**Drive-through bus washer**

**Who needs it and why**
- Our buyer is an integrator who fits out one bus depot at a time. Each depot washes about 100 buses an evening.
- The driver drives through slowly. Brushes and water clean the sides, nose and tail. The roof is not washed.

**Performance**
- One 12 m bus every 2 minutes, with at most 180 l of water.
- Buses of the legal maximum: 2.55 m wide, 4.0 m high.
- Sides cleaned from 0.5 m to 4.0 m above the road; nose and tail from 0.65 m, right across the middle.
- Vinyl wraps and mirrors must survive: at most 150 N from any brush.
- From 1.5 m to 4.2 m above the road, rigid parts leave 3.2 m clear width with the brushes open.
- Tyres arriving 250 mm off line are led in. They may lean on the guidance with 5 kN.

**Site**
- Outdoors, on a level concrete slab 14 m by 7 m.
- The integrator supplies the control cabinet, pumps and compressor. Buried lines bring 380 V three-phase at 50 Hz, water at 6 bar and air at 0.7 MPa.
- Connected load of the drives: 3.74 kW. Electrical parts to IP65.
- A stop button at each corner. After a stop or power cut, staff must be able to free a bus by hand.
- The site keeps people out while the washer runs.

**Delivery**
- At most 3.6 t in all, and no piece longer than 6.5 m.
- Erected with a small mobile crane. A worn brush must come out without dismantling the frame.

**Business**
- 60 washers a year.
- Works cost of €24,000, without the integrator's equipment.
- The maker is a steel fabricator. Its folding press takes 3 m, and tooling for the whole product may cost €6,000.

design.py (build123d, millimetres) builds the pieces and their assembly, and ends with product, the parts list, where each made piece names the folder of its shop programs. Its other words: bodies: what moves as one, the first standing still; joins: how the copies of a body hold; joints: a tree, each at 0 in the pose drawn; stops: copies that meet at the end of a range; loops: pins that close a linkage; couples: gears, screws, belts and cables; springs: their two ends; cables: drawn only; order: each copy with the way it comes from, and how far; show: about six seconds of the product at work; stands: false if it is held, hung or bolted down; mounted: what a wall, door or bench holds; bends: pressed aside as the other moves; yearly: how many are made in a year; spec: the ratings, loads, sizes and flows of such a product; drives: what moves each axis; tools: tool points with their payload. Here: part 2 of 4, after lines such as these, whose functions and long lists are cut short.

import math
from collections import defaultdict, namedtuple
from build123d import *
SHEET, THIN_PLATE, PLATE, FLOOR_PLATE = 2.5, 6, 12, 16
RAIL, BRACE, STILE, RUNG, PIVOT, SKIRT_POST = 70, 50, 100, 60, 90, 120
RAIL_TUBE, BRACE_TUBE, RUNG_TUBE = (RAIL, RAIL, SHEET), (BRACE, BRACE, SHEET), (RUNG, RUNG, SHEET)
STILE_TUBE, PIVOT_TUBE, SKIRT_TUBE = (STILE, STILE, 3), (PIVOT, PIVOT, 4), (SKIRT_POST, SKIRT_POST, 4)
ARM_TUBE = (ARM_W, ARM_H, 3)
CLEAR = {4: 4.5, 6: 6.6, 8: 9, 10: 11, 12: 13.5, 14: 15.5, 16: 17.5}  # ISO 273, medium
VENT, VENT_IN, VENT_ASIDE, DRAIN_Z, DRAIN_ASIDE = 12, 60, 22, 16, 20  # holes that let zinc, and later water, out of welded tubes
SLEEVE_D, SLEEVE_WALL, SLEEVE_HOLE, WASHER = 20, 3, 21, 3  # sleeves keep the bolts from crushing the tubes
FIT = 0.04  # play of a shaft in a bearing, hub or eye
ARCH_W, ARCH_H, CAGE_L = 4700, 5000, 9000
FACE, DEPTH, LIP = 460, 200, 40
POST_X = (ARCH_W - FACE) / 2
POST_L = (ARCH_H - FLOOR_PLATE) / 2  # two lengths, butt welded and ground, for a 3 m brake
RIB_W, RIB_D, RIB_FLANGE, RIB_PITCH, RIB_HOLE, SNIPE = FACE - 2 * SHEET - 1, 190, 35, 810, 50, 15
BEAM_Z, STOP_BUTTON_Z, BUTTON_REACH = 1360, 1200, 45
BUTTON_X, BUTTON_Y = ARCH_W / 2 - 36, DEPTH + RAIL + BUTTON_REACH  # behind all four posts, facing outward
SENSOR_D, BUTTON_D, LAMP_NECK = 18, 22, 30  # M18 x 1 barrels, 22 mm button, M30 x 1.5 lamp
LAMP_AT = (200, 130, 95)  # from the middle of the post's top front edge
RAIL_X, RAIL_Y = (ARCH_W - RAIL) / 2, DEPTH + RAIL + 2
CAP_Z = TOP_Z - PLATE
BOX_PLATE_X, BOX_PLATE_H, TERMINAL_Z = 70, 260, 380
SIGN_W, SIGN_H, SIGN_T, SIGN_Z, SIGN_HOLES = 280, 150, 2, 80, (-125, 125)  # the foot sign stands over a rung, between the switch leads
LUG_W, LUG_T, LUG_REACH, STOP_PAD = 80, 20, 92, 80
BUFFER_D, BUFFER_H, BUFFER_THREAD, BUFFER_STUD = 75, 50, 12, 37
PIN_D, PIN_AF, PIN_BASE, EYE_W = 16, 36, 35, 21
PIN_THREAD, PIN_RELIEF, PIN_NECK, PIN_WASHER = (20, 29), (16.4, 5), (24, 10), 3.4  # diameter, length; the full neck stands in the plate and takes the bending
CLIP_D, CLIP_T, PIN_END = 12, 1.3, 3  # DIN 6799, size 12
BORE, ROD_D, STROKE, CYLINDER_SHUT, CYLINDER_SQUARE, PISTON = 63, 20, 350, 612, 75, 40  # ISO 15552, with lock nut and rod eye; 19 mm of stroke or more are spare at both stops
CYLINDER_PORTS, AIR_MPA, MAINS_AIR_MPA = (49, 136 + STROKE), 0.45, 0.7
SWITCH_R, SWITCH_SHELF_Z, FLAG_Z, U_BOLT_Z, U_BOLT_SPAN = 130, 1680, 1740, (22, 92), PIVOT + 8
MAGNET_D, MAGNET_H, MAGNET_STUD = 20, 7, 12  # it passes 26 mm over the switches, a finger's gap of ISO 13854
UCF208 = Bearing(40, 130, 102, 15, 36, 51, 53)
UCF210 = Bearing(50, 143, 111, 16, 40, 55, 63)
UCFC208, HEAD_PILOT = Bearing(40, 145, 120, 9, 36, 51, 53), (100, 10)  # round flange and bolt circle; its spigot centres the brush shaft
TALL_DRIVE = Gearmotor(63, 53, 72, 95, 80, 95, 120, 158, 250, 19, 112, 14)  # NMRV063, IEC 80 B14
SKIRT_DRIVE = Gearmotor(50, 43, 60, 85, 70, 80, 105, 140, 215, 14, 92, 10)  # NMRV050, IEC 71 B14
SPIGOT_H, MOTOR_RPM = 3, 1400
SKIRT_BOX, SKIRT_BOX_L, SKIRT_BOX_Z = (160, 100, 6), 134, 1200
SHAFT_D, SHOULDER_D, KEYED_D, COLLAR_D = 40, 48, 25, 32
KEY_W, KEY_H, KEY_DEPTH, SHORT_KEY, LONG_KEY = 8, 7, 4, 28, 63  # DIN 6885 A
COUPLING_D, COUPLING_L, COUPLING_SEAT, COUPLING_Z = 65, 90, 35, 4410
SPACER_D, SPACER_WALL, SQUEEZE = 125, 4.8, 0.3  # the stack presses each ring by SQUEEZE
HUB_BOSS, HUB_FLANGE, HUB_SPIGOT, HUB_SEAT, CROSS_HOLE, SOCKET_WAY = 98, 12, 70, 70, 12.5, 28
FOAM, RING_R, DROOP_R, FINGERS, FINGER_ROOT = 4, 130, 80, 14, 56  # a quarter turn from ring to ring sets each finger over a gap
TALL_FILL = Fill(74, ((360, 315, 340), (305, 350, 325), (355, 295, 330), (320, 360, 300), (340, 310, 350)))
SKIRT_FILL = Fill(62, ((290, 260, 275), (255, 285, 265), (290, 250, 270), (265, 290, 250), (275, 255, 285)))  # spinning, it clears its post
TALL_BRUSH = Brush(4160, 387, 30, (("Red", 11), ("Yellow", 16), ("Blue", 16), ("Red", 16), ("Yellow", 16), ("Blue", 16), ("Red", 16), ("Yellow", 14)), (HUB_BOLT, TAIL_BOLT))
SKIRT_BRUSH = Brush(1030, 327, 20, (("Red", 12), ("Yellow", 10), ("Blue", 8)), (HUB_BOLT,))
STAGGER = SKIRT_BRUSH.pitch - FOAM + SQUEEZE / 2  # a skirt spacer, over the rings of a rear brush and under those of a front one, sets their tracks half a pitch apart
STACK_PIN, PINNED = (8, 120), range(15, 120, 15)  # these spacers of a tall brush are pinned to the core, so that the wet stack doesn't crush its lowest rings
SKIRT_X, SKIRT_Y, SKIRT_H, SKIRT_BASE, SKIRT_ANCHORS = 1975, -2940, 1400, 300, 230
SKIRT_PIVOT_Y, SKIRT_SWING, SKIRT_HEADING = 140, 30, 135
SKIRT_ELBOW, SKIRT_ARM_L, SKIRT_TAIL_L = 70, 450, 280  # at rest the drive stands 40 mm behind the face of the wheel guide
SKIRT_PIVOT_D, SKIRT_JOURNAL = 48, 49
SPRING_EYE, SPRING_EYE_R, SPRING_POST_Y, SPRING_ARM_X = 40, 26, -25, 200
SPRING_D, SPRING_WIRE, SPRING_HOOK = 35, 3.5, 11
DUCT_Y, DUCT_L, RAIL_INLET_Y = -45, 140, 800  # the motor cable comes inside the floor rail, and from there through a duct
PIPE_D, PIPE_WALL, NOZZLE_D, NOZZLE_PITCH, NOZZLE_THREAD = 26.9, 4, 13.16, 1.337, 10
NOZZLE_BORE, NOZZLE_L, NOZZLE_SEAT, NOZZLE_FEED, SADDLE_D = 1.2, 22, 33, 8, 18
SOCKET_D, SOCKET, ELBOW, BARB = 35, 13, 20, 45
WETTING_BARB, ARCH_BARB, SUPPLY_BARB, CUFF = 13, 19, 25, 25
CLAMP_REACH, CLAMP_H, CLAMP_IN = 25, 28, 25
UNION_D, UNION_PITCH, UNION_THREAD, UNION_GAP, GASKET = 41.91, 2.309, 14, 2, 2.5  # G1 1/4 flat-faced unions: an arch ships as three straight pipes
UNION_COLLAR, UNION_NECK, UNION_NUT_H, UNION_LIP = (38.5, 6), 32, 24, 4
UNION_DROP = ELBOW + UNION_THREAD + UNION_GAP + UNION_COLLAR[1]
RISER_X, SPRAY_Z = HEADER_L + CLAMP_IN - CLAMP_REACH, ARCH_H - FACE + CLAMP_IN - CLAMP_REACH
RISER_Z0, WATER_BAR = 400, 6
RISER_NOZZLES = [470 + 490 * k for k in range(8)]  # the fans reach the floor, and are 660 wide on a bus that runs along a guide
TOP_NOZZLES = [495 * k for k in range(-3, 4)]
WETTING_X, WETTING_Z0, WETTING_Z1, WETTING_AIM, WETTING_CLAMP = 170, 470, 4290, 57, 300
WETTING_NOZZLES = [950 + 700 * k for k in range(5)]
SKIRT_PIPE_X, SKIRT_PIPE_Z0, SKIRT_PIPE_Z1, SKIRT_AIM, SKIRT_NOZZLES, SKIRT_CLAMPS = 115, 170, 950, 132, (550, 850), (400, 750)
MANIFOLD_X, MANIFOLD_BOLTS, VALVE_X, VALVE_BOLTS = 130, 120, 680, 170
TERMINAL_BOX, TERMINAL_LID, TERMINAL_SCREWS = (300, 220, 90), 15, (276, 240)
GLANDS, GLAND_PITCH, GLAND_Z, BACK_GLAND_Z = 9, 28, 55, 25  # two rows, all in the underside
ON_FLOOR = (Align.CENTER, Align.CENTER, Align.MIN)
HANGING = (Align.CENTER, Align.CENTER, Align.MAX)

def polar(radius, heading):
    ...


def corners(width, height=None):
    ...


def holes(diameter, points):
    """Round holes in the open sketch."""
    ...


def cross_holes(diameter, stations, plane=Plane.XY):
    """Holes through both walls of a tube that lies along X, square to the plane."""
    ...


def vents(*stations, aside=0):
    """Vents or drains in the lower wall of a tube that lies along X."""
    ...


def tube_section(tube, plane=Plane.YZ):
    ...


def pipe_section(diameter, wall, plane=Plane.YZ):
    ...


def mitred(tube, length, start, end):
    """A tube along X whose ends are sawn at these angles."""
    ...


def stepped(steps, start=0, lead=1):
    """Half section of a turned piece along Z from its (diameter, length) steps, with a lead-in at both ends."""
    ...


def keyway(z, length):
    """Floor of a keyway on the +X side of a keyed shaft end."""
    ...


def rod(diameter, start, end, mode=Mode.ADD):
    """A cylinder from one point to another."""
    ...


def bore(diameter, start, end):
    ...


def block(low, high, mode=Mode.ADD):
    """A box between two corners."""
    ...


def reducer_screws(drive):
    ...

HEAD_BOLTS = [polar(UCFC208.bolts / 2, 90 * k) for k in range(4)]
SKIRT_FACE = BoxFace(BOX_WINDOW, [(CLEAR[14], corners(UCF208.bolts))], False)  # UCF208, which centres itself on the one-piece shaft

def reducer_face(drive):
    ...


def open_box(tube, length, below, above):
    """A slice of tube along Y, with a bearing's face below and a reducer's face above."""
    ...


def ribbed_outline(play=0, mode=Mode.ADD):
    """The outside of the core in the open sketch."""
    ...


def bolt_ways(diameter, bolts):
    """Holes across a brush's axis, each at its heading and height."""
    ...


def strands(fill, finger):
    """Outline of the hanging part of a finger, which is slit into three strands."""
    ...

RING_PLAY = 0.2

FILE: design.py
def fill_ring(fill):
    """A star of foam, notched for the core's ribs, with its fingers hanging as they do at rest."""
    fingers = []
    for k in range(FINGERS):
        with BuildPart() as finger:
            with BuildSketch(Plane.YZ):
                Rectangle(FINGER_ROOT, FOAM, align=(Align.CENTER, Align.MIN))
            revolve(axis=Axis((0, 0, -DROOP_R), (0, 1, 0)), revolution_arc=fill.droop)
            with BuildSketch(Pos(0, 0, -DROOP_R) * Rot(0, fill.droop, 0) * Pos(0, 0, DROOP_R)):
                Polygon(*strands(fill, k), align=None)
            extrude(amount=FOAM)
        fingers.append(Rot(0, 0, 360 * k / FINGERS) * Pos(RING_R, 0) * finger.part)
    with BuildPart() as part:
        with BuildSketch():
            RegularPolygon(RING_R, FINGERS, major_radius=False, rotation=180 / FINGERS)
            ribbed_outline(RING_PLAY, Mode.SUBTRACT)
        extrude(amount=FOAM)
        add(fingers)
    return part.part


def make_tall_ring():
    return fill_ring(TALL_FILL)


def make_skirt_ring():
    return fill_ring(SKIRT_FILL)


TALL_SPACER_L = TALL_BRUSH.pitch - FOAM + SQUEEZE


def make_tall_spacer():
    with BuildPart() as part:
        extrude(pipe_section(SPACER_D, SPACER_WALL, Plane.XY), TALL_SPACER_L)
    return part.part


def make_pinned_spacer():
    with BuildPart() as part:
        extrude(pipe_section(SPACER_D, SPACER_WALL, Plane.XY), TALL_SPACER_L)
        bolt_ways(STACK_PIN[0], [(0, TALL_SPACER_L / 2)])
    return part.part


def make_skirt_spacer():
    with BuildPart() as part:
        extrude(pipe_section(SPACER_D, SPACER_WALL, Plane.XY), SKIRT_BRUSH.pitch - FOAM + SQUEEZE)
    return part.part


def sleeve_length(brush):
    return brush.top - brush.bottom - FOAM - brush.pitch * (sum(count for _, count in brush.bands) - 1) - STAGGER * (brush is TALL_BRUSH)


def tail_sleeve(brush):
    with BuildPart() as part:
        extrude(pipe_section(SPACER_D, SPACER_WALL, Plane.XY), sleeve_length(brush))
        bolt_ways(SOCKET_WAY, brush.bolts)  # the bolts bear on the core, and end within the sleeve
    return part.part


def make_tall_sleeve():
    return tail_sleeve(TALL_BRUSH)


def make_skirt_sleeve():
    return tail_sleeve(SKIRT_BRUSH)


# ---------------------------------------------------------------- skirt units
SKIRT_POST_L = SKIRT_H - FLOOR_PLATE - PLATE
SKIRT_BOLTS = [(x, y + SKIRT_PIVOT_Y) for x, y in corners(UCF208.bolts)]
SKIRT_MITRE = (180 - SKIRT_HEADING) / 2
SKIRT_TUBE_L = SKIRT_ARM_L - SKIRT_BOX[0] / 2
SPRING_FROM = Vector(-SKIRT_POST / 2 - SPRING_EYE, SPRING_POST_Y)
SPRING_TO = Vector(-SKIRT_ELBOW, SKIRT_PIVOT_Y) + Vector(SPRING_ARM_X, RAIL / 2 + SPRING_EYE).rotate(Axis.Z, SKIRT_HEADING)
SPRING_L = (SPRING_TO - SPRING_FROM).length - 2 * SPRING_HOOK


def make_skirt_base():
    with BuildPart() as part:
        with BuildSketch():
            RectangleRounded(SKIRT_BASE, SKIRT_BASE, 20)
            holes(CLEAR[16], corners(SKIRT_ANCHORS))
            holes(RIB_HOLE, [(0, 0)])  # zinc vent
        extrude(amount=FLOOR_PLATE)
    return part.part


def make_skirt_post():
    with BuildPart() as part:
        extrude(tube_section(SKIRT_TUBE), SKIRT_POST_L)
        vents(DRAIN_Z, aside=DRAIN_ASIDE)
    return part.part


def make_skirt_cap():
    front, back = -SKIRT_POST / 2 - 6, SKIRT_PIVOT_Y + 76
    with BuildPart() as part:
        with BuildSketch():
            with Locations((0, (front + back) / 2)):
                RectangleRounded(152, back - front, 14)
            holes(CLEAR[14], SKIRT_BOLTS)
            holes(VENT, [(0, 0)])
        extrude(amount=PLATE)
    return part.part


def make_skirt_lug():
    half, back, stop = SKIRT_POST / 2, SKIRT_PIVOT_Y + 76, SKIRT_PIVOT_Y + RAIL / 2 + BUFFER_H + LUG_T + 15
    with BuildPart() as part:  # carries the lower bearing and both stops
        with BuildSketch():
            Polygon((-76, half), (half, half), (half, -35), (150, -88), (195, -88), (195, stop), (85, stop), (half, back), (-76, back), align=None)
            holes(CLEAR[14], SKIRT_BOLTS)
        extrude(amount=PLATE)
    return part.part


def make_skirt_tail():
    with BuildPart() as part:
        mitred(RAIL_TUBE, SKIRT_ELBOW + SKIRT_TAIL_L, SKIRT_MITRE, 0)
        cross_holes(SKIRT_PIVOT_D, [SKIRT_ELBOW])
    return part.part


def make_skirt_arm():
    with BuildPart() as part:
        mitred(RAIL_TUBE, SKIRT_TUBE_L, -SKIRT_MITRE, 0)
        cross_holes(VENT, [SKIRT_TUBE_L - VENT_IN / 2])
    return part.part


def make_skirt_box():
    return open_box(SKIRT_BOX, SKIRT_BOX_L, SKIRT_FACE, reducer_face(SKIRT_DRIVE))


def make_cable_duct():
    with BuildPart() as part:
        extrude(tube_section(RAIL_TUBE), DUCT_L)
    return part.part


def make_pipe_tab():
    reach = SKIRT_PIPE_X - SKIRT_POST / 2
    with BuildPart() as part:
        with BuildSketch() as outline:
            Rectangle(reach + 20, 40, align=(Align.MIN, Align.CENTER))
            fillet(outline.vertices().group_by(Axis.X)[-1], 5)
            holes(CLEAR[6], [(reach - CLAMP_REACH, 0)])
        extrude(amount=THIN_PLATE)
    return part.part


def make_earth_boss():
    with BuildPart() as part:
        with BuildSketch():
            RectangleRounded(32, 32, 6)
            holes(8, [(0, 0)])
        extrude(amount=FLOOR_PLATE)
    return part.part


def make_spring_eye():
    with BuildPart() as part:
        with BuildSketch():
            Rectangle(SPRING_EYE, 22, align=(Align.MIN, Align.CENTER))
            with Locations((SPRING_EYE, 0)):
                Circle(SPRING_EYE_R)
            holes(14, [(SPRING_EYE, 0)])
        extrude(amount=THIN_PLATE)
    return part.part


def make_skirt_spring():
    with BuildPart() as part:
        extrude(pipe_section(SPRING_D, SPRING_WIRE, Plane.XY), SPRING_L)
    return part.part


# ---------------------------------------------------------------- spray pipes
Pipe = namedtuple("Pipe", "length nozzles")
RISER_PIPE = Pipe(SPRAY_Z - UNION_DROP - RISER_Z0, [z - RISER_Z0 for z in RISER_NOZZLES])
TOP_PIPE = Pipe(2 * (RISER_X - ELBOW), [RISER_X - ELBOW + x for x in TOP_NOZZLES])
WETTING_PIPE = Pipe(WETTING_Z1 - WETTING_Z0, [z - WETTING_Z0 for z in WETTING_NOZZLES])
SKIRT_PIPE = Pipe(SKIRT_PIPE_Z1 - SKIRT_PIPE_Z0, [z - SKIRT_PIPE_Z0 for z in SKIRT_NOZZLES])


def spray_pipe(pipe):
    with BuildPart() as part:
        extrude(pipe_section(PIPE_D, PIPE_WALL), pipe.length)
        with Locations(*[(x, 0) for x in pipe.nozzles]):
            Cylinder(NOZZLE_FEED / 2, PIPE_D, align=ON_FLOOR, mode=Mode.SUBTRACT)
    return part.part


def make_riser_pipe():
    return spray_pipe(RISER_PIPE)


def make_top_pipe():
    return spray_pipe(TOP_PIPE)


def make_wetting_pipe():
    return spray_pipe(WETTING_PIPE)


def make_skirt_pipe():
    return spray_pipe(SKIRT_PIPE)


# ---------------------------------------------------------------- bought units
def bearing_housing(unit, pilot=None):
    """Cast housing of a four-bolt flanged ball unit, standing on its square flange, or on the pilot under its round one."""
    race = unit.ring + 20
    boss = race / 2 + (10 if pilot else 17)
    with BuildPart() as part:
        if pilot:
            revolve(stepped([(pilot[0] - FIT, pilot[1] + unit.flange)], lead=0.5), Axis.Z)
            with BuildSketch(Plane.XY.offset(pilot[1])):
                Circle(unit.square / 2)
                holes(14, HEAD_BOLTS)
        else:
            with BuildSketch():
                RectangleRounded(unit.square, unit.square, 14)
                holes(16, corners(unit.bolts))
        extrude(amount=unit.flange)
        Cylinder(boss, unit.housing, align=ON_FLOOR)
        fillet(part.edges().group_by(Axis.Z)[-1], 8)
        revolve(stepped([(race, 6), (unit.ring + 0.1, 5.95), (race + 0.1, 18.1), (unit.ring + 0.1, unit.housing)], lead=0), Axis.Z, mode=Mode.SUBTRACT)
        rod(7, *[polar(boss + out, 45 if pilot else 90) + (0, 0, 23) for out in (-2, 10)])  # grease nipple
    return part.part


def bearing_ring(unit):
    """Its wide inner ring, with the track of balls drawn as a band."""
    with BuildPart() as part:
        revolve(stepped([(unit.ring, 10), (unit.ring + 20, 18), (unit.ring, unit.height - 30)], 2, 0.5), Axis.Z)
        bore(unit.bore, (0, 0, 0), (0, 0, unit.height))
        bore(8, (0, 0, unit.height - 7), (unit.ring, 0, unit.height - 7))
    return part.part


def make_pivot_housing():
    return bearing_housing(UCF210)


def make_pivot_bearing():
    return bearing_ring(UCF210)


def make_shaft_housing():
    return bearing_housing(UCF208)


def make_shaft_bearing():
    return bearing_ring(UCF208)


def make_head_housing():
    return bearing_housing(UCFC208, HEAD_PILOT)


def make_head_bearing():
    return bearing_ring(UCFC208)


WORM_D, WHEEL_HUB_D, WHEEL_W, MOTOR_SHAFT = 30, 40, 26, 20


def reducer_case(drive):
    """Worm reducer on its side face: output along Z, worm along X."""
    y, z = drive.centres, drive.half
    with BuildPart() as part:
        with BuildSketch(Plane.XY.offset(6)):
            RectangleRounded(2 * drive.body, 2 * drive.body, 10)
        extrude(amount=2 * z - 12)
        with BuildSketch(*[Plane.XY.offset(z - 4 + 15 * k) for k in (-1.5, -0.5, 0.5, 1.5)]):  # cooling ribs
            Rectangle(3 * drive.body, 3 * drive.body)
            RectangleRounded(2 * drive.body - 14, 2 * drive.body - 14, 25, mode=Mode.SUBTRACT)
        extrude(amount=8, mode=Mode.SUBTRACT)
        revolve(stepped([(drive.spigot - FIT, SPIGOT_H), (drive.pcd + 18, 2 * z), (drive.spigot, SPIGOT_H - 0.5)], -SPIGOT_H, 0.5), Axis.Z)
        rod(y + 8, (-drive.body - 3, y, z), (drive.neck, y, z))
        rod(drive.flange, (drive.neck - 10, y, z), (drive.neck, y, z))
        bore(WHEEL_HUB_D + 0.1, (0, 0, -SPIGOT_H), (0, 0, 2 * z + SPIGOT_H))
        bore(2 * y - WORM_D + 4, (0, 0, z - WHEEL_W / 2 - 0.05), (0, 0, z + WHEEL_W / 2 + 0.05))
        bore(WORM_D + 0.1, (-drive.body + 7.95, y, z), (drive.neck, y, z))
        with Locations(*reducer_screws(drive)):
            Cylinder(4, drive.tap, align=ON_FLOOR, mode=Mode.SUBTRACT)
    return part.part


def keyed_bore(start, end):
    bore(KEYED_D, (0, 0, start), (0, 0, end))
    block((0, -KEY_W / 2 - 0.02, start), (KEYED_D / 2 + 3.3, KEY_W / 2 + 0.02, end), Mode.SUBTRACT)


def worm_wheel(drive):
    side = (drive.hub - WHEEL_W) / 2
    with BuildPart() as part:
        revolve(stepped([(WHEEL_HUB_D, side), (2 * drive.centres - WORM_D - 1, WHEEL_W), (WHEEL_HUB_D, side)], -SPIGOT_H, 0.5), Axis.Z)
        keyed_bore(-SPIGOT_H, drive.hub)
    return part.part


def worm(drive):
    y, z = drive.centres, drive.half
    with BuildPart() as part:
        rod(WORM_D, (-drive.body + 8, y, z), (drive.neck - 0.05, y, z))
        bore(drive.shaft, (drive.neck - 40, y, z), (drive.neck, y, z))
        block((drive.neck - 40, y - 3, z), (drive.neck, y + 3, z + drive.shaft / 2 + 2.8), Mode.SUBTRACT)
    return part.part


def motor_gland(drive):
    """Mouth of the gland under the motor's terminal box."""
    return Vector(drive.neck + 95, drive.centres - drive.motor_d / 2 - 20, drive.half - 65)


def motor_stator(drive):
    y, z, x0, radius = drive.centres, drive.half, drive.neck, drive.motor_d / 2
    x1, gland = x0 + drive.motor_l, motor_gland(drive)
    with BuildPart() as part:
        rod(drive.flange, (x0, y, z), (x0 + 30, y, z))
        with BuildSketch(Plane.YZ.offset(x0 + 30)):
            with Locations((y, z)):
                Circle(radius - 14)
                with PolarLocations(radius - 10, 20):
                    Rectangle(16, 4)  # fins
        extrude(amount=drive.motor_l - 100)
        rod(drive.motor_d, (x1 - 70, y, z), (x1, y, z))  # fan cowl
        chamfer(part.edges().group_by(Axis.X)[-1], 14)
        block((gland.X - 45, gland.Y - 22, z - 45), (gland.X + 45, y - radius + 28, z + 45))
        rod(24, gland, gland + (0, 0, 20))
        bore(10.5, gland, gland + (0, 0, 40))
        bore(MOTOR_SHAFT + 0.1, (x0, y, z), (x1 - 20, y, z))
        bore(radius + 1, (x0 + 45, y, z), (x1 - 90, y, z))
        bore(drive.motor_d - 30, (x1 - 55, y, z), (x1 - 4, y, z))
        with Locations(Plane.YZ.offset(x1) * Pos(y, z)):
            with GridLocations(14, 0, 6, 1):
                Box(7, radius - 10, 10, mode=Mode.SUBTRACT)  # air inlet
    return part.part


def motor_rotor(drive):
    y, z, x0 = drive.centres, drive.half, drive.neck
    x1 = x0 + drive.motor_l
    with BuildPart() as part:
        rod(drive.shaft, (x0 - 40, y, z), (x0, y, z))
        block((x0 - 36, y - 3, z), (x0 - 4, y + 3, z + drive.shaft / 2 + 2.5))  # key
        rod(MOTOR_SHAFT, (x0, y, z), (x1 - 25, y, z))
        rod(drive.motor_d / 2, (x0 + 50, y, z), (x1 - 95, y, z))
        with BuildSketch(Plane.YZ.offset(x1 - 48)):
            with Locations((y, z)):
                with PolarLocations(0, 6):
                    Rectangle(drive.motor_d / 2 - 20, 3, align=(Align.MIN, Align.CENTER))  # fan
        extrude(amount=20)
    return part.part


def make_tall_reducer():
    return reducer_case(TALL_DRIVE)


def make_tall_worm_wheel():
    return worm_wheel(TALL_DRIVE)


def make_tall_worm():
    return worm(TALL_DRIVE)


def make_tall_motor():
    return motor_stator(TALL_DRIVE)


def make_tall_rotor():
    return motor_rotor(TALL_DRIVE)


def make_skirt_reducer():
    return reducer_case(SKIRT_DRIVE)


def make_skirt_worm_wheel():
    return worm_wheel(SKIRT_DRIVE)


def make_skirt_worm():
    return worm(SKIRT_DRIVE)


def make_skirt_motor():
    return motor_stator(SKIRT_DRIVE)


def make_skirt_rotor():
    return motor_rotor(SKIRT_DRIVE)


COUPLING_TAP = [(0, diameter / 2, COUPLING_SEAT / 2) for diameter in (KEYED_D, COUPLING_D)]  # the set screw of the lower hub


def make_jaw_coupling():
    with BuildPart() as part:  # two hubs and their spider as one solid
        revolve(stepped([(COUPLING_D, COUPLING_SEAT), (COUPLING_D - 4, COUPLING_L - 2 * COUPLING_SEAT), (COUPLING_D, COUPLING_SEAT)]), Axis.Z)
        keyed_bore(0, COUPLING_L)
        bore(8, (0, 0, COUPLING_SEAT / 2), COUPLING_TAP[1])
    return part.part


def parallel_key(length):
    with BuildPart() as part:
        extrude(keyway(0, length), KEY_H)
    return part.part


def make_short_key():
    return parallel_key(SHORT_KEY)


def make_long_key():
    return parallel_key(LONG_KEY)


BORE_X, PORT_Z = 72, CYLINDER_SQUARE / 2 + 25


def make_cylinder_barrel():
    """Air cylinder along X from its rear eye, with a flow control on each port."""
    rear, front, cap = 32, 153 + STROKE, 34
    with BuildPart() as part:
        Cylinder(20, EYE_W)
        block((0, -20, -EYE_W / 2), (rear, 20, EYE_W / 2))
        with BuildSketch(Plane.YZ.offset(rear), Plane.YZ.offset(front - cap)):
            RectangleRounded(CYLINDER_SQUARE, CYLINDER_SQUARE, 8)
        extrude(amount=cap)
        rod(BORE + 6, (rear, 0, 0), (front, 0, 0))
        rod(45, (front, 0, 0), (front + 28, 0, 0))
        for y, z in corners(56.5):
            rod(8, (rear, y, z), (front, y, z))  # tie rods
        bore(PIN_D, (0, 0, -EYE_W), (0, 0, EYE_W))
        bore(BORE, (BORE_X, 0, 0), (BORE_X + PISTON + STROKE, 0, 0))
        bore(28, (CYLINDER_PORTS[0] - 6, 0, 0), (CYLINDER_PORTS[1] + 6, 0, 0))
        bore(ROD_D + 0.1, (front - cap, 0, 0), (front + 28, 0, 0))
        for x in CYLINDER_PORTS:
            rod(18, (x, 0, CYLINDER_SQUARE / 2), (x, 0, PORT_Z))
            bore(6, (x, 0, 0), (x, 0, PORT_Z))
    return part.part


def make_cylinder_rod():
    """Piston, rod and M16 x 1.5 rod end with its lock nut, toward -X from the eye."""
    back = BORE_X - CYLINDER_SHUT
    with BuildPart() as part:
        Cylinder(21, EYE_W)
        rod(ROD_D, (back, 0, 0), (-15, 0, 0))
        rod(BORE - 0.1, (back, 0, 0), (back + PISTON, 0, 0))
        with BuildSketch(Plane.YZ.offset(-72)):
            RegularPolygon(12, 6, major_radius=False)
        extrude(amount=42)
        bore(PIN_D, (0, 0, -EYE_W), (0, 0, EYE_W))
    return part.part


def make_buffer():
    with BuildPart() as part:
        revolve(stepped([(BUFFER_THREAD, BUFFER_STUD), (BUFFER_D, BUFFER_H)], -BUFFER_STUD), Axis.Z)
    return part.part


def hexagon(across_flats, start, height):
    with BuildPart(mode=Mode.PRIVATE) as prism:
        with BuildSketch(Plane.XY.offset(start)):
            RegularPolygon(across_flats / 2, 6, major_radius=False)
        extrude(amount=height)
    return prism.part


PORT_L = NOZZLE_THREAD + 2


def make_nozzle_socket():
    """A threaded socket with a saddle; the pipe lies along X."""
    with BuildPart() as part:
        Cylinder(SADDLE_D / 2, NOZZLE_SEAT, align=ON_FLOOR)
        bore(PIPE_D, (-PIPE_D, 0, 0), (PIPE_D, 0, 0))
        bore(11.4, (0, 0, 0), (0, 0, NOZZLE_SEAT))
        bore(NOZZLE_D, (0, 0, NOZZLE_SEAT - PORT_L), (0, 0, NOZZLE_SEAT))
    return part.part


def make_nozzle():
    with BuildPart() as part:
        revolve(stepped([(NOZZLE_D, NOZZLE_THREAD), (16, NOZZLE_L)], -NOZZLE_THREAD), Axis.Z)
        add(hexagon(17, 0, 10))
        bore(6, (0, 0, -NOZZLE_THREAD), (0, 0, NOZZLE_L - 6))
        bore(NOZZLE_BORE, (0, 0, 0), (0, 0, NOZZLE_L))
        block((-8, -1.5, NOZZLE_L - 3), (8, 1.5, NOZZLE_L), Mode.SUBTRACT)
    return part.part


def make_pipe_clamp():
    """One of the two like halves, which stand 0.6 apart on the pipe; the pipe lies along Y."""
    with BuildPart() as part:
        block((-20, -15, 0.3), (CLAMP_REACH + 12, 15, CLAMP_H))
        bore(PIPE_D, (0, -15, 0), (0, 15, 0))
        bore(CLEAR[6], (CLAMP_REACH, 0, 0), (CLAMP_REACH, 0, CLAMP_H))
    return part.part


PIPE_BORE = PIPE_D - 2 * PIPE_WALL


def make_pipe_elbow():
    with BuildPart() as part:
        Box(2 * ELBOW, SOCKET_D + 1, 2 * ELBOW)
        chamfer(part.edges().filter_by(Axis.Y).sort_by_distance((-SOCKET_D, 0, SOCKET_D))[0], 12)
        rod(SOCKET_D, (ELBOW, 0, 0), (ELBOW + SOCKET, 0, 0))
        bore(PIPE_D + 0.3, (ELBOW, 0, 0), (ELBOW + SOCKET, 0, 0))
        rod(UNION_D, (0, 0, -ELBOW), (0, 0, -ELBOW - UNION_THREAD))
        bore(PIPE_BORE, (-10, 0, 0), (ELBOW, 0, 0))
        bore(PIPE_BORE - 1, (0, 0, 0), (0, 0, -ELBOW - UNION_THREAD))
    return part.part


def make_union_tail():
    with BuildPart() as part:
        revolve(stepped([(UNION_NECK, SOCKET), UNION_COLLAR], -SOCKET, 0.5), Axis.Z)
        bore(PIPE_D + 0.3, (0, 0, -SOCKET), (0, 0, 0))
        bore(PIPE_BORE, (0, 0, 0), (0, 0, UNION_COLLAR[1]))
    return part.part


def make_union_nut():
    with BuildPart() as part:
        with BuildSketch(Plane.XY.offset(-UNION_LIP)):
            RegularPolygon(24, 8, major_radius=False, rotation=22.5)
            holes(UNION_NECK + 1, [(0, 0)])
        extrude(amount=UNION_NUT_H)
        bore(UNION_D, (0, 0, 0), (0, 0, UNION_NUT_H))
    return part.part


def make_union_gasket():
    with BuildPart() as part:
        extrude(pipe_section(UNION_COLLAR[0], 8, Plane.XY), GASKET / 2, both=True)
    return part.part


def make_pipe_cap():
    with BuildPart() as part:
        revolve(stepped([(SOCKET_D, SOCKET + PORT_L)], -PORT_L), Axis.Z)
        bore(PIPE_D + 0.3, (0, 0, 0), (0, 0, SOCKET))
        bore(NOZZLE_D, (0, 0, -PORT_L), (0, 0, 0))
    return part.part


def make_drain_plug():
    with BuildPart() as part:  # for flushing, and against frost
        revolve(stepped([(NOZZLE_D, NOZZLE_THREAD)], -NOZZLE_THREAD, 0), Axis.Z)
        add(hexagon(17, 0, 6))
    return part.part


def make_hose_tail():
    with BuildPart() as part:
        revolve(stepped([(ARCH_BARB, BARB - 8), (SOCKET_D, SOCKET + 8)], -BARB), Axis.Z)
        bore(PIPE_D + 0.3, (0, 0, 0), (0, 0, SOCKET))
        bore(15, (0, 0, -BARB), (0, 0, 0))
    return part.part


def make_hose_elbow():
    with BuildPart() as part:
        revolve(stepped([(SOCKET_D, SOCKET + ELBOW + 14)], -SOCKET - ELBOW), Axis.Z)
        rod(WETTING_BARB, (0, 0, 0), (BARB, 0, 0))
        bore(PIPE_D + 0.3, (0, 0, -ELBOW), (0, 0, -ELBOW - SOCKET))
        bore(PIPE_BORE, (0, 0, -ELBOW), (0, 0, 8))
        bore(10, (0, 0, 0), (BARB, 0, 0))
    return part.part


MANIFOLD_L, MANIFOLD_H, GALLERY_X, COIL_H = 210, 50, -13, 60
SKIRT_PORT, SUPPLY_PORT, ARCH_PORT, SHAMPOO_PORT = -84, -28, 28, 84
MANIFOLD_PORTS = ((SKIRT_PORT, WETTING_BARB, "Wetting clip"), (SUPPLY_PORT, SUPPLY_BARB, "Supply clip"), (ARCH_PORT, ARCH_BARB, "Arch clip"), (SHAMPOO_PORT, ARCH_BARB, "Arch clip"))


def make_water_manifold():
    """Two solenoid valves with separate passages: clear water to the arch, and shampoo water to three wetting pipes."""
    half, z, top = MANIFOLD_H / 2, MANIFOLD_H / 2, MANIFOLD_H + COIL_H
    with BuildPart() as part:  # the seats, which lie between each inlet and its outlets, are left out
        Box(MANIFOLD_H, MANIFOLD_L, MANIFOLD_H, align=ON_FLOOR)
        for y in (SUPPLY_PORT, ARCH_PORT):
            rod(36, (0, y, MANIFOLD_H), (0, y, top))
        block((-12, SUPPLY_PORT, top - 25), (12, ARCH_PORT, top))  # one plug for both coils
        rod(WETTING_BARB, (GALLERY_X, -MANIFOLD_L / 2 - 30, z), (GALLERY_X, MANIFOLD_L / 2 + 30, z))
        for y, barb, _ in MANIFOLD_PORTS:
            rod(barb, (half, y, z), (half + BARB, y, z))
            bore(barb - 4, (GALLERY_X if y == SKIRT_PORT else 5, y, z), (half + BARB, y, z))
        bore(10, (GALLERY_X, -MANIFOLD_L, z), (GALLERY_X, MANIFOLD_L, z))
        for y in (-MANIFOLD_BOLTS / 2, MANIFOLD_BOLTS / 2):
            bore(CLEAR[8], (0, y, 0), (0, y, MANIFOLD_H))
    return part.part


def hose_clip(barb):
    outside = barb + 8
    with BuildPart() as part:  # one solid with the end of the hose that it squeezes onto the barb
        extrude(pipe_section(outside, 4, Plane.XY), -CUFF)
        rod(8, (outside / 2 + 2, -9, -CUFF / 2), (outside / 2 + 2, 9, -CUFF / 2))
    return part.part


def make_wetting_clip():
    return hose_clip(WETTING_BARB)


def make_arch_clip():
    return hose_clip(ARCH_BARB)


def make_supply_clip():
    return hose_clip(SUPPLY_BARB)


def make_hose_coupling():
    with BuildPart() as part:
        revolve(stepped([(44, 50), (60, 40)]), Axis.Z)
        bore(25, (0, 0, 0), (0, 0, 90))
    return part.part


VALVE_Y, VALVE_PORT_Z, VALVE_PORTS, VALVE_PLUG = 45, 90, (30, -5), (-115, 0, 45)


def make_valve_island():
    """A dump valve at the air inlet (+X), then a proportional regulator and an exhaust-centre 5/3 valve for each cylinder."""
    with BuildPart() as part:
        Box(170, VALVE_BOLTS + 24, 22, align=ON_FLOOR)
        block((-85, -65, 22), (-45, 65, 70))  # coils and pressure switch
        rod(20, (-85, 0, VALVE_PLUG[2]), VALVE_PLUG)
        block((85, -24, 0), (135, 24, 85))  # dump and soft-start valve
        rod(30, (110, 0, 85), (110, 0, 105))  # its lock-out knob
        rod(22, (110, 24, 40), (110, 75, 40))  # silencer
        rod(16, (135, 0, 11), (170, 0, 11))
        bore(8, (110, 0, 11), (170, 0, 11))
        for side in (-1, 1):
            y = side * VALVE_Y
            block((-45, y - 18, 22), (85, y + 18, 72))
            block((45, y - 18, 72), (85, y + 18, 125))  # proportional regulator
            for x in VALVE_PORTS:
                rod(16, (x, y, 72), (x, y, VALVE_PORT_Z))
                bore(6, (x, y, 50), (x, y, VALVE_PORT_Z))
            bore(CLEAR[8], (0, side * VALVE_BOLTS / 2, 0), (0, side * VALVE_BOLTS / 2, 22))
    return part.part


GLAND_ROW = range(-(GLANDS // 2), GLANDS // 2 + 1)
GLAND_CABLES = {(k, BACK_GLAND_Z): 10 if abs(k) == 3 else 5 for k in GLAND_ROW[1:]} | {(k, GLAND_Z): 10 if k == -3 else 5 for k in GLAND_ROW}
LID_SCREWS = corners(TERMINAL_BOX[0] - 20, TERMINAL_BOX[1] - 20)
BOX_WALL, GLAND_L, TERMINAL_L, TERMINAL_W, TERMINAL_H, INSERT = 4, 24, GLAND_PITCH - 3, 50, 64, (112, 35)


def make_terminal_box():
    width, height, depth = TERMINAL_BOX
    with BuildPart() as part:
        with BuildSketch():
            RectangleRounded(width, height, 10)
        extrude(amount=depth)
        with BuildSketch():  # fixing flange, outside the lid's gasket
            RectangleRounded(width, BOX_PLATE_H, 10)
            holes(CLEAR[6], corners(*TERMINAL_SCREWS))
        extrude(amount=BOX_WALL)
        with BuildSketch(Plane.XY.offset(BOX_WALL)):
            Rectangle(width - 2 * BOX_WALL, height - 2 * BOX_WALL)
            with Locations(*LID_SCREWS):
                Rectangle(16, 16, mode=Mode.SUBTRACT)
        extrude(amount=depth, mode=Mode.SUBTRACT)
        for (k, z), diameter in GLAND_CABLES.items():
            with Locations(Plane((GLAND_PITCH * k, BOX_WALL - height / 2, z), z_dir=(0, -1, 0))):
                Cylinder(diameter / 2 + 7, GLAND_L, align=ON_FLOOR)
                Cylinder(diameter / 2, GLAND_L, align=ON_FLOOR, mode=Mode.SUBTRACT)
        with Locations((0, 0, GLAND_Z)):
            Box(width, *INSERT, mode=Mode.SUBTRACT)  # cut-outs for two size 24 B connectors
        with Locations(*[(x, y, depth) for x, y in LID_SCREWS]):
            Cylinder(2, 14, align=HANGING, mode=Mode.SUBTRACT)
    return part.part


def make_terminal_rail():
    with BuildPart() as part:
        block((-135, -17.5, BOX_WALL), (135, 17.5, BOX_WALL + 7.5))  # EN 60715, 35 x 7.5
        with Locations(*[(GLAND_PITCH * k, 0, BOX_WALL + 7.5) for k in GLAND_ROW]):
            Box(TERMINAL_L, TERMINAL_W, TERMINAL_H - BOX_WALL - 7.5, align=ON_FLOOR)
    return part.part


def bulkhead_connector(contacts):
    """A keyed size 24 B housing on its gasket, with 24 pins (added) or sockets (subtracted)."""
    with BuildPart() as part:
        Box(140, 43, 5, align=ON_FLOOR)
        Box(120, 43, 29, align=ON_FLOOR)
        Box(*INSERT, BOX_WALL, align=HANGING)
        block((-53, -16, 12), (53, 16, 29), Mode.SUBTRACT)
        block((-53, -16, 12), (-47, -10, 29))  # key
        with Locations((0, 0, 12)):
            with GridLocations(7, 14, 12, 2):
                Cylinder(1.25, 20, mode=contacts)
    return part.part


def make_mains_inlet():
    return bulkhead_connector(Mode.ADD)


def make_control_socket():
    return bulkhead_connector(Mode.SUBTRACT)


def make_terminal_lid():
    width, height, _ = TERMINAL_BOX
    with BuildPart() as part:
        with BuildSketch():
            RectangleRounded(width, height, 10)
            holes(CLEAR[4], LID_SCREWS)
        extrude(amount=TERMINAL_LID)
        Box(width - 40, height - 40, TERMINAL_LID - BOX_WALL, align=ON_FLOOR, mode=Mode.SUBTRACT)
    return part.part


def make_gland_plug():
    with BuildPart() as part:
        revolve(stepped([(5, 16), (9, 3)], -16, 0.5), Axis.Z)
    return part.part


def make_lamp_gland():
    with BuildPart() as part:
        revolve(stepped([(12, 9), (14, 18)], -9), Axis.Z)
        add(hexagon(15, 0, 5))
        bore(5, (0, 0, -9), (0, 0, 18))
    return part.part


def make_grommet():
    with BuildPart() as part:
        revolve(stepped([(RIB_HOLE + 2, 3), (RIB_HOLE, SHEET), (RIB_HOLE + 10, 3)], -SHEET - 3), Axis.Z)
        bore(RIB_HOLE - 10, (0, 0, -10), (0, 0, 10))
    return part.part


EARTH_TONGUE, EARTH_WIRE = 1, (30, 0, 4)


def make_earth_lug():
    with BuildPart() as part:
        with BuildSketch():
            Circle(8)
            Rectangle(20, 6, align=(Align.MIN, Align.CENTER))
            holes(8.4, [(0, 0)])
        extrude(amount=EARTH_TONGUE)
        rod(7, (14, 0, EARTH_WIRE[2]), EARTH_WIRE)
    return part.part


def cable_band(tube, *over):
    """A band drawn tight round a tube and over what lies on it; over: the points by which it leaves the tube."""
    points = sorted([*corners(*tube[:2]), *over], key=lambda at: math.atan2(at[1], at[0]))
    with BuildPart() as part:  # without its buckle
        with BuildSketch():
            inside = Polygon(*points, align=None)
            offset(amount=0.5)
            add(inside, mode=Mode.SUBTRACT)
        extrude(amount=4, both=True)
    return part.part


def make_stile_band():
    return cable_band(STILE_TUBE, (26, -61.2), (47, -61.2), (51, -54), (-25, 75.2), (-39, 75.2))


def make_arm_band():
    return cable_band(ARM_TUBE, (3, 71.2), (-3, 71.2))


def make_rail_band():
    return cable_band(RAIL_TUBE, (-45, -12), (-45, -32))


def make_post_band():
    return cable_band(SKIRT_TUBE, (71.2, -50), (71.2, -42))


SWITCH_L, SWITCH_PROUD, PHOTOCELL_L, BUTTON_L, LAMP_L = 88, 21, 84, 79, 49
PLUG = (14, 24)  # the keyed M12 plug on each of these leads, within the lengths above


def make_arm_switch():
    with BuildPart() as part:  # one solid with its lock nut
        revolve(stepped([PLUG, (SENSOR_D, SWITCH_L - PLUG[1])], SWITCH_PROUD - SWITCH_L), Axis.Z)
        add(hexagon(24, 0, 4))
    return part.part


def make_switch_magnet():
    with BuildPart() as part:
        revolve(stepped([(MAGNET_D, MAGNET_H), (6, MAGNET_STUD)], -MAGNET_H, 0.5), Axis.Z)
    return part.part


def make_photocell():
    with BuildPart() as part:
        revolve(stepped([PLUG, (SENSOR_D, PHOTOCELL_L - PLUG[1]), (26, 6)], -PHOTOCELL_L), Axis.Z)
    return part.part


def make_mast_sensor():
    return make_photocell()


def make_stop_button():
    with BuildPart() as part:
        revolve(stepped([PLUG, (BUTTON_D, BUTTON_L - PLUG[1]), (30, 10), (20, 10), (40, 14)], -BUTTON_L, 2), Axis.Z)
    return part.part


def make_foot_sign():
    with BuildPart() as part:  # its print isn't drawn
        with BuildSketch():
            RectangleRounded(SIGN_W, SIGN_H, 10)
            holes(CLEAR[6], [(x, 0) for x in SIGN_HOLES])
        extrude(amount=SIGN_T)
    return part.part


def make_signal_lamp():
    with BuildPart() as part:
        revolve(stepped([PLUG, (LAMP_NECK, LAMP_L - PLUG[1]), (70, 55)], -LAMP_L, 2), Axis.Z)
    return part.part


# ---------------------------------------------------------------- fasteners
HEX = {6: (10, 4, 5.2), 8: (13, 5.3, 6.8), 10: (16, 6.4, 8.4), 12: (18, 7.5, 10.8), 14: (21, 8.8, 12.8), 16: (24, 10, 14.8), 20: (30, 12.5, 18)}  # flats, head, nut


def hex_bolt(size, length):
    with BuildPart() as part:
        add(hexagon(HEX[size][0], 0, HEX[size][1]))
        Cylinder(size / 2, length, align=HANGING)
    return part.part


def cap_screw(size, length):
    head, key = {4: (7, 3), 6: (10, 5), 8: (13, 6)}[size]
    with BuildPart() as part:
        revolve(stepped([(size, length), (head, size)], -length, 0.4), Axis.Z)
        add(hexagon(key, size / 2, size), mode=Mode.SUBTRACT)
    return part.part


def nut(size, across_flats, height, collar=0):
    with BuildPart() as part:
        add(hexagon(across_flats, 0, height))
        Cylinder(across_flats / 2 - 0.6, height + collar, align=ON_FLOOR)
        bore(size, (0, 0, 0), (0, 0, height + collar))
    return part.part


def make_rail_bolt():
    return hex_bolt(12, 85)


def make_brace_bolt():
    return hex_bolt(12, 65)


def make_header_bolt():
    return hex_bolt(12, 35)


def make_cross_bolt():
    return hex_bolt(12, 110)


def make_hub_bolt():
    return hex_bolt(12, 70)


def make_pivot_bolt():
    return hex_bolt(14, 50)


def make_bearing_bolt():
    return hex_bolt(14, 45)


def make_bearing_screw():
    return hex_bolt(14, 30)


def make_shaft_screw():
    return hex_bolt(10, 25)


def make_reducer_screw():
    return cap_screw(8, 35)


def make_skirt_reducer_screw():
    return cap_screw(8, 16)


def make_earth_screw():
    return cap_screw(8, 16)


def make_valve_screw():
    return cap_screw(8, 35)


def make_manifold_screw():
    return cap_screw(8, 60)


def make_clamp_screw():
    return cap_screw(6, 70)


def make_box_screw():
    return cap_screw(6, 12)


def make_lid_screw():
    return cap_screw(4, 25)


def make_set_screw():
    with BuildPart() as part:
        revolve(stepped([(8, 8)], -8, 0.6), Axis.Z)
        add(hexagon(4, -3, 3), mode=Mode.SUBTRACT)
    return part.part


def make_clamp_nut():
    return nut(6, HEX[6][0], HEX[6][2], 1.8)


def make_buffer_nut():
    return nut(12, HEX[12][0], HEX[12][2])


def make_flag_nut():
    return nut(8, HEX[8][0], HEX[8][2], 2.4)


def make_lock_nut():
    return nut(12, HEX[12][0], HEX[12][2], 3.6)


def make_bearing_nut():
    return nut(14, HEX[14][0], HEX[14][2], 4.2)


def make_pin_nut():
    return nut(20, HEX[20][0], HEX[20][2], 6)


def make_photocell_nut():
    return nut(SENSOR_D, 24, 4)


def make_button_nut():
    return nut(BUTTON_D, 28, 6)


def make_gland_nut():
    return nut(12, 17, 5)


def make_lamp_nut():
    return nut(LAMP_NECK, 36, 6)


END_WASHER, LOCK_WASHER = 4, 2


def make_rail_washer():
    with BuildPart() as part:
        extrude(pipe_section(25.4, 6.2, Plane.XY), WASHER)
    return part.part

def make_pin_washer():
    with BuildPart() as part:
        extrude(pipe_section(39, 8.8, Plane.XY), PIN_WASHER)
    return part.part


def make_lock_washer():
    with BuildPart() as part:
        extrude(pipe_section(16.6, 3, Plane.XY), LOCK_WASHER)
    return part.part


def make_small_lock_washer():
    with BuildPart() as part:
        extrude(pipe_section(13.5, 2.4, Plane.XY), LOCK_WASHER)
    return part.part


def make_end_washer():
    with BuildPart() as part:
        extrude(pipe_section(34, 11.75, Plane.XY), END_WASHER)
    return part.part


def make_stack_pin():
    diameter, length = STACK_PIN
    with BuildPart() as part:  # without its slot
        extrude(pipe_section(diameter, 1.5, Plane.XY), length)
    return part.part


def make_pin_clip():
    with BuildPart() as part:
        with BuildSketch():
            Circle(11.5)
            Circle(CLIP_D / 2, mode=Mode.SUBTRACT)
            Rectangle(CLIP_D, 10.2, align=(Align.MIN, Align.CENTER), mode=Mode.SUBTRACT)
        extrude(amount=CLIP_T)
    return part.part


U_BOLT_LEG = PIVOT / 2 + 16


def make_u_bolt():
    """Square U-bolt about the post's centre, its legs toward +X."""
    half = U_BOLT_SPAN / 2
    with BuildPart() as part:
        with BuildLine() as path:
            FilletPolyline((U_BOLT_LEG, -half), (-half, -half), (-half, half), (U_BOLT_LEG, half), radius=10)
        with BuildSketch(Plane.YZ.offset(U_BOLT_LEG)):
            with Locations((-half, 0)):
                Circle(4)
        sweep(path=path.line)
    return part.part


def make_anchor():
    with BuildPart() as part:  # stud, washer and nut from the slab upward
        revolve(stepped([(16, FLOOR_PLATE), (30, 3), (16, 22)], -FLOOR_PLATE), Axis.Z)
        add(hexagon(HEX[16][0], 3, HEX[16][2]))
    return part.part


# ---------------------------------------------------------------- putting it together
X, Y, Z = Vector(1, 0, 0), Vector(0, 1, 0), Vector(0, 0, 1)
UPRIGHT, OVER = Rot(0, -90, 0), Rot(180, 0, 0)
HALVES = {"right": Rot(0, 0, 0), "left": Rot(0, 0, 180)}
PLACES, BODIES = defaultdict(list), defaultdict(list, frame=[])
JOINS, ORDER, JOINTS, STOPS, LOOPS, COUPLES, SPRINGS, BENDS, CABLES, DRIVES, TOOLS, FLOWS = ([] for _ in range(12))


class Unit:
    """Pieces that go together step by step in one frame: aside if the unit has a name, else on site."""

    def __init__(self, name, frame, body="frame", steps=None):
        self.name, self.frame, self.body = name, frame, body
        self.steps = steps if steps is not None else [] if name else ORDER

    def at(self, place, body=None):
        """The same unit, seen from another frame."""
        return Unit(self.name, self.frame * place, body or self.body, self.steps)

    def point(self, *at):
        return (self.frame * Pos(Vector(*at))).position

    def points(self, *points):
        return [self.point(at) for at in points]

    def way(self, vector):
        return self.point(vector) - self.frame.position

    def copy(self, piece, place, body=None):
        PLACES[piece].append(self.frame * place)
        name = f"{piece}-{len(PLACES[piece])}"
        BODIES[body or self.body].append(name)
        return name

    def step(self, copies, moves):
        """moves: one straight move or a list of them, from the place outward."""
        if isinstance(moves, list):
            self.steps.append({"put": copies, "path": [self.way(move) for move in moves]})
        else:
            self.steps.append({"put": copies, "from": self.way(moves).normalized(), "travel": moves.length})

    def put_all(self, piece, places, moves=Z * 200, weld=()):
        copies = [self.copy(piece, place) for place in places]
        self.step(copies, moves)
        JOINS.extend([copy, other, "weld"] for copy in copies for other in weld)  # MIG; TIG on stainless steel and aluminium
        return copies

    def put(self, piece, place, moves=Z * 200, weld=()):
        return self.put_all(piece, [place], moves, weld)[0]

    def take(self, unit, moves):
        ORDER.append({"group": unit.name, "steps": unit.steps})
        self.step([f"@{unit.name}"], moves)


def facing(point, z_dir, x_dir=None):
    return Location(Plane(origin=Vector(point), x_dir=x_dir, z_dir=z_dir))


def turned(heading):
    return Rot(0, 0, heading)


def flipped(hand, thickness=0):
    """Turns a plate or mitred tube over for the other hand."""
    return Pos(0, 0, thickness) * OVER if hand < 0 else Pos()


def handed(point, hand, z=0):
    return Vector(point.X, hand * point.Y, z)


def stop_seat(heading, radius, offset, z, stands):
    """Where a buffer sits on its lug, beside a lever at this heading. The lug stands (1) or hangs (-1)."""
    toward = Y * -math.copysign(1, offset)
    return turned(heading) * facing((radius, offset, z), toward, (Z * stands).cross(toward))


def fit_lug(unit, seat, plate):
    unit.at(seat).put("Stop lug", Pos(0, -LUG_REACH, -LUG_T), Y * 130, [plate])


def fit_buffer(seat):
    buffer = seat.put("Buffer", Pos(), Z * (BUFFER_STUD + 4))
    seat.put("Buffer nut", Pos(0, 0, -LUG_T) * OVER, [Z * -20, Y * 100])
    return buffer


def fit_locked_screws(unit, piece, places, moves):
    """M8 screws, each on a wedge lock washer."""
    unit.put_all("Small lock washer", places, moves)
    unit.put_all(piece, [place * Pos(0, 0, LOCK_WASHER) for place in places], moves)


def weld_boss(unit, place, onto):
    """An earth boss on a weldment; gives the place of its terminal."""
    unit.at(place).put("Earth boss", Pos(), Z * 60, [onto])
    return place * Pos(0, 0, FLOOR_PLATE)


def fit_earth(unit, place):
    """A ring terminal under its screw; gives the two points by which the wire leaves it."""
    seat = unit.at(place)
    seat.put("Earth lug", Pos(), Z * 100)
    fit_locked_screws(seat, "Earth screw", [Pos(0, 0, EARTH_TONGUE)], Z * 100)
    return seat.points(EARTH_WIRE, X * 45 + EARTH_WIRE)


def clip_hose(unit, piece, tip, fitting):
    JOINS.append([unit.at(tip).put(piece, Pos(), Z * (CUFF + 5)), fitting, "clamp"])


def fit_bands(unit, piece, places, tube):
    """Stainless bands that hold the leads and hoses on a tube."""
    bands = [unit.copy(piece, place) for place in places]
    ORDER.append({"put": bands, "in_place": "tied"})
    JOINS.extend([band, tube, "tie"] for band in bands)


def fit_anchors(site, points, moves=Z * 200):
    site.put_all("Anchor", [Pos(x, y, FLOOR_PLATE) for x, y in points], moves)


def fit_bearing(seat, kind, fixed, moving):
    """Housing and inner ring of one flanged ball unit."""
    return [seat.copy(f"{kind} housing", Pos(), fixed), seat.copy(f"{kind} bearing", Pos(), moving)]


def lock_bearing(seat, size, moving):
    seat.at(Pos(), moving).put("Set screw", facing(((size.bore - FIT) / 2 + 8, 0, size.height - 7), X), X * 20)


def fit_on_square(seat, piece, size, z, lift, sideways):
    """Four bolts or nuts of a bearing, which come in by pairs from both sides."""
    for side in (-1, 1):
        places = [Pos(x, y, z) * flipped(lift) for x, y in corners(size.bolts) if side * sideways.dot(Vector(x, y)) > 0]
        seat.put_all(piece, places, [Z * lift, sideways * side * 300])


def bolt_bearing(seat, size, wall):
    seat.put_all("Bearing bolt", [Pos(x, y, size.flange) for x, y in corners(size.bolts)], Z * 300)
    fit_on_square(seat, "Bearing nut", size, -wall, -30, Y)


def bolt_head_bearing(seat, wall):
    seat.put_all("Header bolt", [Pos(at.X, at.Y, UCFC208.flange) for at in HEAD_BOLTS], Z * 300)
    for side, headings in ((1, (-90, 0)), (-1, (90, 180))):
        seat.put_all("Lock nut", [turned(heading) * Pos(0, UCFC208.bolts / 2, -wall) * OVER for heading in headings], [Z * -22, Y * side * 300])


def clamp_pipes(unit, pipes, seats, moves, wall, nut_moves):
    """Lower clamp halves, the pipework, upper halves, screws, and nuts behind the wall. seats: (place, pipe)."""
    unit.put_all("Pipe clamp", [seat * OVER for seat, _ in seats], moves)
    unit.take(pipes, moves)
    uppers = unit.put_all("Pipe clamp", [seat for seat, _ in seats], moves)
    unit.put_all("Clamp screw", [seat * Pos(CLAMP_REACH, 0, CLAMP_H) for seat, _ in seats], moves)
    for seat, _ in seats:
        unit.at(seat).put("Clamp nut", Pos(CLAMP_REACH, 0, -CLAMP_H - wall) * OVER, nut_moves)
    JOINS.extend([upper, pipe, "clamp"] for upper, (_, pipe) in zip(uppers, seats))


def fit_nozzles(unit, pipe, copy):
    unit.put_all("Nozzle socket", [Pos(x, 0) for x in pipe.nozzles], Z * 40, [copy])
    unit.put_all("Nozzle", [Pos(x, 0, NOZZLE_SEAT) for x in pipe.nozzles], Z * 40)


def water_way(inlet, unit, x):
    """The passage from a hose tail to the farthest nozzle, at x on its pipe."""
    FLOWS.append({"of": "water", "bar": WATER_BAR, "in": inlet, "out": unit.point(x, 0, NOZZLE_SEAT + NOZZLE_L - 8), "bore": NOZZLE_BORE})


def fit_in_panel(seat, piece, nut_piece, wall):
    seat.put(piece, Pos(), Z * 100)
    seat.put(nut_piece, Pos(0, 0, -wall) * OVER, Z * -90)


def cable(diameter, finish, *runs):
    """A cable or hose along runs of (body, points), with rounded corners; it hangs free from one run to the next."""
    through = []
    for body, points in runs:
        ways = [(b - a).normalized() for a, b in zip(points, points[1:])]
        through.append([body, points[0], ways[0]])
        for before, corner, after, arriving, leaving in zip(points, points[1:], points[2:], ways, ways[1:]):
            reach = min(5 * diameter, 0.48 * (corner - before).length, 0.48 * (after - corner).length)
            through += [[body, corner - arriving * reach, arriving], [body, corner + leaving * reach, leaving]]
        through.append([body, points[-1], ways[-1]])
    CABLES.append({"d": diameter, "finish": finish, "through": through})


def build_post(name, frame, side, lamp):
    post, hand, inner = Unit(name, frame), "Right" if side > 0 else "Left", -side
    along = post.at(facing((side * POST_X, 0, FLOOR_PLATE), Y, Z))
    ribs = [facing((POST_L + SHEET / 2 + k * RIB_PITCH, 0, SHEET), -X, -Y) for k in range(-2, 3)]
    lower = along.put(f"{hand} lower post", Pos())
    welded = along.put_all("Arch rib", ribs[:3], X * POST_L, [lower])
    upper = along.put(f"{hand} upper post", Pos(POST_L, 0), X * 200, [lower, welded[-1]])
    welded = welded + along.put_all("Arch rib", ribs[3:], X * POST_L, [upper])
    along.put("Joint plate", facing((2 * POST_L - FACE / 2, inner * (FACE / 2 - SHEET), DEPTH / 2), Y * -inner, X), X * 600, [upper])
    cap = along.put("Post cap", facing((2 * POST_L - SHEET, 0, DEPTH / 2), X, Y), X * 100, [upper])
    outward = lambda z, thickness: Pos(side * POST_X, 0, z) * turned(90) * flipped(side, thickness) * turned(-90)
    foot = post.put("Arch foot", outward(0, FLOOR_PLATE), Z * -100, [lower])
    upright = post.put("Upright", Pos(side * RAIL_X, DEPTH + RAIL / 2, FLOOR_PLATE) * turned(90 + 90 * side) * UPRIGHT, Y * 400, [foot, lower, upper])
    post.put("Corner plate", outward(CAP_Z, PLATE), Y * 200, [upright])
    if lamp:
        post.put("Lamp bracket", facing((POST_X, LAMP_AT[1], ARCH_H), -Y, X), weld=[cap])
        fit_in_panel(post.at(Pos(POST_X, DEPTH / 2, ARCH_H)), "Lamp gland", "Gland nut", SHEET)
    seat = post.at(facing((side * BUTTON_X, BUTTON_Y, STOP_BUTTON_Z), X * side, Z * -side))
    seat.put("Button tab", Pos(0, -BUTTON_REACH, -THIN_PLATE), Y * 200, [upright])
    fit_in_panel(seat, "Stop button", "Button nut", THIN_PLATE)
    for place, rib in zip(ribs if lamp else ribs[:1], welded):
        JOINS.append([along.put("Grommet", place * Pos(0, DEPTH / 2 - SHEET) * OVER, [X * 20, Z * 400]), rib, "snap"])
    return post


def join_riser(name, upward, fed):
    """A riser is welded up aside and screwed to its elbow; the one that is fed ends in a hose tail, the other in a drain."""
    unit = Unit(name, upward.frame)
    riser = unit.put("Riser pipe", Pos())
    head, foot = facing(X * RISER_PIPE.length, X, Z), unit.at(facing((0, 0, 0), X, Z))
    unit.at(head).put("Union nut", Pos(), Z * 60)
    unit.at(head).put("Union tail", Pos(), Z * 60, [riser])
    end = foot.put("Hose tail" if fed else "Pipe cap", Pos(), Z * -60, [riser])
    fit_nozzles(unit, RISER_PIPE, riser)
    if fed:
        clip_hose(foot, "Arch clip", facing(Z * -BARB, -Z, Y), end)
    else:
        foot.put("Drain plug", Pos(0, 0, -PORT_L) * OVER, Z * -40)
    unit.at(head).put("Union gasket", Pos(0, 0, UNION_COLLAR[1] + UNION_GAP / 2), Z * 60)
    upward.take(unit, X * -60)
    return riser
